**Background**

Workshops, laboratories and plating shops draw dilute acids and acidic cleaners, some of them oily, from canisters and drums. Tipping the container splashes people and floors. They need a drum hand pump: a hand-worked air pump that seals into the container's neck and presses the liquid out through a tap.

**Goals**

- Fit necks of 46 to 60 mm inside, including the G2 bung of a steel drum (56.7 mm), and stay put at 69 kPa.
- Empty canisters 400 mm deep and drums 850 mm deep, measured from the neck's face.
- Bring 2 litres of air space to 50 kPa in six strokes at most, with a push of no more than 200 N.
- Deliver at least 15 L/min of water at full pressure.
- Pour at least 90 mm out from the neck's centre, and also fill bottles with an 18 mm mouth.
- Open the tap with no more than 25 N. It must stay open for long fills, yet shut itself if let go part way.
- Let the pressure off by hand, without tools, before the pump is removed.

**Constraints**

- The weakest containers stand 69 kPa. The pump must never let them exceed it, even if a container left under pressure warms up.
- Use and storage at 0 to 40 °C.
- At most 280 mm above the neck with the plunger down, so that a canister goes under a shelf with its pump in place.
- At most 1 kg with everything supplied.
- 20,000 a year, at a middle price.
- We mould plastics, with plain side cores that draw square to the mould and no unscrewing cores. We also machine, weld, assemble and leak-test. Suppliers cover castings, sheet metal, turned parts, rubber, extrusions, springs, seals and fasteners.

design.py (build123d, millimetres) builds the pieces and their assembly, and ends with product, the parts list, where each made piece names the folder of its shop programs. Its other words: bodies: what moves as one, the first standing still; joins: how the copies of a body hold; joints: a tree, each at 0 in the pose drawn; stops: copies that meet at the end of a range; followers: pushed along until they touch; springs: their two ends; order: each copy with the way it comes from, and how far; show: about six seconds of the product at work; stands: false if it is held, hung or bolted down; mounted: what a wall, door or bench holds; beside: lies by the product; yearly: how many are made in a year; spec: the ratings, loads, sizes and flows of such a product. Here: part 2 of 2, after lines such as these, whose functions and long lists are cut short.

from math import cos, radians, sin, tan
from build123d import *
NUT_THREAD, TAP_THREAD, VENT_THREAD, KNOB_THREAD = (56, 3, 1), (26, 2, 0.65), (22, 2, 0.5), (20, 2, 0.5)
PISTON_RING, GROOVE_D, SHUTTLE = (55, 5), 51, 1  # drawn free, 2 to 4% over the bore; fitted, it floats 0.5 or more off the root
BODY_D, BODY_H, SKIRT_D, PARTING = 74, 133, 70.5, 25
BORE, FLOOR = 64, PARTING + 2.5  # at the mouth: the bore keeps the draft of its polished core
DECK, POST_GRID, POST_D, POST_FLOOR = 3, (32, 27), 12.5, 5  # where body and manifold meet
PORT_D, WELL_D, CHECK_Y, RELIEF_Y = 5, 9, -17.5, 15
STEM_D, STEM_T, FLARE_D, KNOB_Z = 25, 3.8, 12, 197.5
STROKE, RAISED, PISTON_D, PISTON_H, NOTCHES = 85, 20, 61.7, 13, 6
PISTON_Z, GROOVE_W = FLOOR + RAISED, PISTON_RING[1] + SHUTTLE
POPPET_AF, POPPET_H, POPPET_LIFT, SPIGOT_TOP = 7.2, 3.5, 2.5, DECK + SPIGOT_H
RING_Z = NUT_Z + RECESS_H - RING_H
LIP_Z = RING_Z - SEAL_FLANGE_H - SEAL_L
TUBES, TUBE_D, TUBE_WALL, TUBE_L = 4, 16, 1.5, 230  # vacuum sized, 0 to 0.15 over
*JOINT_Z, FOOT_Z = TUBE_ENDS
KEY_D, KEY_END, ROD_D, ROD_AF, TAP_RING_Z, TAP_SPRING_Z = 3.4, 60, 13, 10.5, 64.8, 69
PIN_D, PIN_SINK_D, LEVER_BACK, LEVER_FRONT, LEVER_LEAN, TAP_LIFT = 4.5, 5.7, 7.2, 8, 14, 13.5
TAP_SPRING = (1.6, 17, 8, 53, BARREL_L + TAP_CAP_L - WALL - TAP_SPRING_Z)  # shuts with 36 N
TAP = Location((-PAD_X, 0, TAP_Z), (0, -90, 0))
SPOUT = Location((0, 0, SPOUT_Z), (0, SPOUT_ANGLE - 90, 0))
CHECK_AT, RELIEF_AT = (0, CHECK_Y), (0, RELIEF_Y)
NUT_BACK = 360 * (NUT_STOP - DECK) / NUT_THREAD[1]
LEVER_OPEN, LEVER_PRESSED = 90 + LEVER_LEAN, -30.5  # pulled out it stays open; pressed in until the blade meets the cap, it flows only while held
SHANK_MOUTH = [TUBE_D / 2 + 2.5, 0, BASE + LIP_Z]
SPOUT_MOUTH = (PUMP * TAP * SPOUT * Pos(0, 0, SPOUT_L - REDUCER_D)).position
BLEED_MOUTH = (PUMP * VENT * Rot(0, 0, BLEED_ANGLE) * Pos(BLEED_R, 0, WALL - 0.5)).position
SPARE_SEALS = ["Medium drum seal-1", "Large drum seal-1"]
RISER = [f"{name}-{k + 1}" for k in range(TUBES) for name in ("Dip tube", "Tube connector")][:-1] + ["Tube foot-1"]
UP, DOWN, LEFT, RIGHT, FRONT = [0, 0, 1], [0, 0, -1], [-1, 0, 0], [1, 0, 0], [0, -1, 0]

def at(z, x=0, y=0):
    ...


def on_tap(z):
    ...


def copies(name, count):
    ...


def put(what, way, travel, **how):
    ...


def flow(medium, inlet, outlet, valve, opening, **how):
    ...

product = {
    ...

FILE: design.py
    "stops": [{"joint": name, "at": value, "between": pair} for name, value, *pair in [
        ("plunger", -RAISED, "Piston-1", "Body-1"),
        ("plunger", STROKE - RAISED, "Piston-1", "Body cap-1"),
        ("check", 0, "Check valve-1", "Body-1"),
        ("check", POPPET_LIFT, "Check valve-1", "Manifold-1"),
        ("relief", 0, "Relief plug-1", "Manifold-1"),
        ("relief", POPPET_LIFT, "Relief plug-1", "Body-1"),
        ("tap", 0, "Tap washer-1", "Tap body-1"),
        ("lever", LEVER_PRESSED, "Tap lever-1", "Tap cap-1"),
        ("nut", NUT_BACK, "Expander nut-1", "Body-1"),
        ("vent", 0, "Vent knob-1", "Body-1"),
    ]],

    "followers": [
        {"joint": "tap", "between": ["Tap lever-1", "Tap cap-1"], "toward": -1},
        {"joint": "clamp", "between": ["Clamp ring half-1", "Expander nut-1"], "toward": -1},
    ],
    "springs": [
        {"copy": "Drum seal-1", "from": ["frame", at(LIP_Z)], "to": ["clamp", at(RING_Z)]},  # the sleeve also bulges as it shortens
        {"copy": "Tap spring-1", "from": ["frame", on_tap(TAP_SPRING_Z + TAP_SPRING[-1])], "to": ["tap", on_tap(TAP_SPRING_Z)]},
        {"copy": "Check spring-1", "from": ["frame", at(SPIGOT_TOP, *CHECK_AT)], "to": ["check", at(PARTING - POPPET_H, *CHECK_AT)]},
        {"copy": "Relief spring-1", "from": ["frame", at(PARTING, *RELIEF_AT)], "to": ["relief", at(SPIGOT_TOP + POPPET_H, *RELIEF_AT)]},
    ],
    "order": [
        {"put": ["Body-1"]},  # stood on its mouth, so that valves and rings drop into their wells in sight
        put(["Check valve-1", "Relief spring-1"], DOWN, 35),
        put(["Check spring-1", "Relief plug-1"], DOWN, 30),
        put(["Air O-ring-1", *copies("Post O-ring", 4)], DOWN, 10),
        {"group": "manifold", "steps": [{"put": ["Manifold-1"]}, put("Liquid O-ring-1", UP, 15)]},
        put("@manifold", DOWN, 20),
        put(copies("Manifold screw", 4), UP, 150),
        put("Expander nut-1", DOWN, 96, lead=NUT_THREAD[1], at=at(DECK)),  # thread and thrust face in silicone grease
        {"put": ["Clamp ring half-1"], "path": [[0, 0, -20], [0, 60, 0]]},
        {"put": ["Clamp ring half-2"], "path": [[0, 0, -20], [0, -60, 0]]},
        put("Drum seal-1", DOWN, 50),
        {"group": "plunger", "steps": [{"put": ["Piston-1"]}, put("Piston O-ring-1", DOWN, 20)]},
        put("@plunger", UP, 100),  # ring and bore in silicone grease
        put("Body cap-1", UP, 90),
        put(copies("Cap screw", 4), UP, 20),
        put("Plunger knob-1", UP, 12, lead=KNOB_THREAD[1], at=at(KNOB_Z)),
        put("Vent O-ring-1", FRONT, 10),
        put("Vent knob-1", FRONT, 14, lead=VENT_THREAD[1], at=at(PARTING)),
        {"group": "tap", "steps": [{"put": ["Tap body-1"]}, put("Spout-1", list(Plane(TAP * SPOUT).z_dir), 20), put("Liquid O-ring-2", RIGHT, 10)]},
        put("@tap", LEFT, 20),
        put(copies("Tap screw", 4), LEFT, 110),
        {"group": "tap piston", "steps": [{"put": ["Tap piston-1"]}, put("Tap washer-1", RIGHT, 10), put("Tap O-ring-1", LEFT, 60)]},
        put("@tap piston", LEFT, 70),  # ring and bore in silicone grease
        put("Tap spring-1", LEFT, 60),
        put("Tap cap-1", LEFT, 40, lead=TAP_THREAD[1], at=on_tap(0)),
        put("Tap lever-1", LEFT, 60),
        put("Pivot pin-1", FRONT, 25),
        *[put(copy, DOWN, 100) for copy in RISER],
        put(["Spout reducer-1", *SPARE_SEALS], UP, 40),
    ],
    "show": [
        {"move": {"nut": -360 * 3}, "seconds": 1},
        {"move": {"plunger": STROKE - RAISED, "intake": SHUTTLE}, "seconds": 0.6},
        {"move": {"plunger": -RAISED, "intake": 0, "check": 2}, "seconds": 0.7},
        {"move": {"plunger": STROKE - RAISED, "intake": SHUTTLE, "check": 0}, "seconds": 0.6},
        {"move": {"plunger": 0, "intake": 0, "check": 2, "relief": 1}, "seconds": 0.6},
        {"move": {"lever": LEVER_OPEN, "check": 0, "relief": 0}, "seconds": 1.2},
        {"move": {"lever": 0}, "seconds": 0.9},
        {"move": {"vent": 360}, "seconds": 0.7},
    ],
    "spec": {
        "grams": 760,
        "work": [{"drive": "lever", "by": "finger", "out": "tap", "travel": TAP_LIFT}],
        "loads": [{"joint": "plunger", "newtons": 220}, {"joint": "lever", "newtons": 25}, {"joint": "nut", "newton_metres": 6},
                  {"in": "Body-1", "bar": 0.69}, {"in": "Tap body-1", "bar": 0.69}],
        "flows": [
            flow("dilute acid", at(FOOT_Z + TUBE_D), SPOUT_MOUTH, "lever", LEVER_OPEN, bore=11),
            flow("air", at(PISTON_Z + 2 * PISTON_H, BORE / 3), at(FLOOR + 5, BORE / 3), "intake", SHUTTLE),
            flow("air", at(FLOOR - 0.5, *CHECK_AT), SHANK_MOUTH, "check", 2),
            flow("air", SHANK_MOUTH, at(SPIGOT_TOP, 0, RELIEF_Y + WELL_D / 2 + 1), "relief", 2),
            flow("air", SHANK_MOUTH, BLEED_MOUTH, "vent", 360),
        ],
    },
}
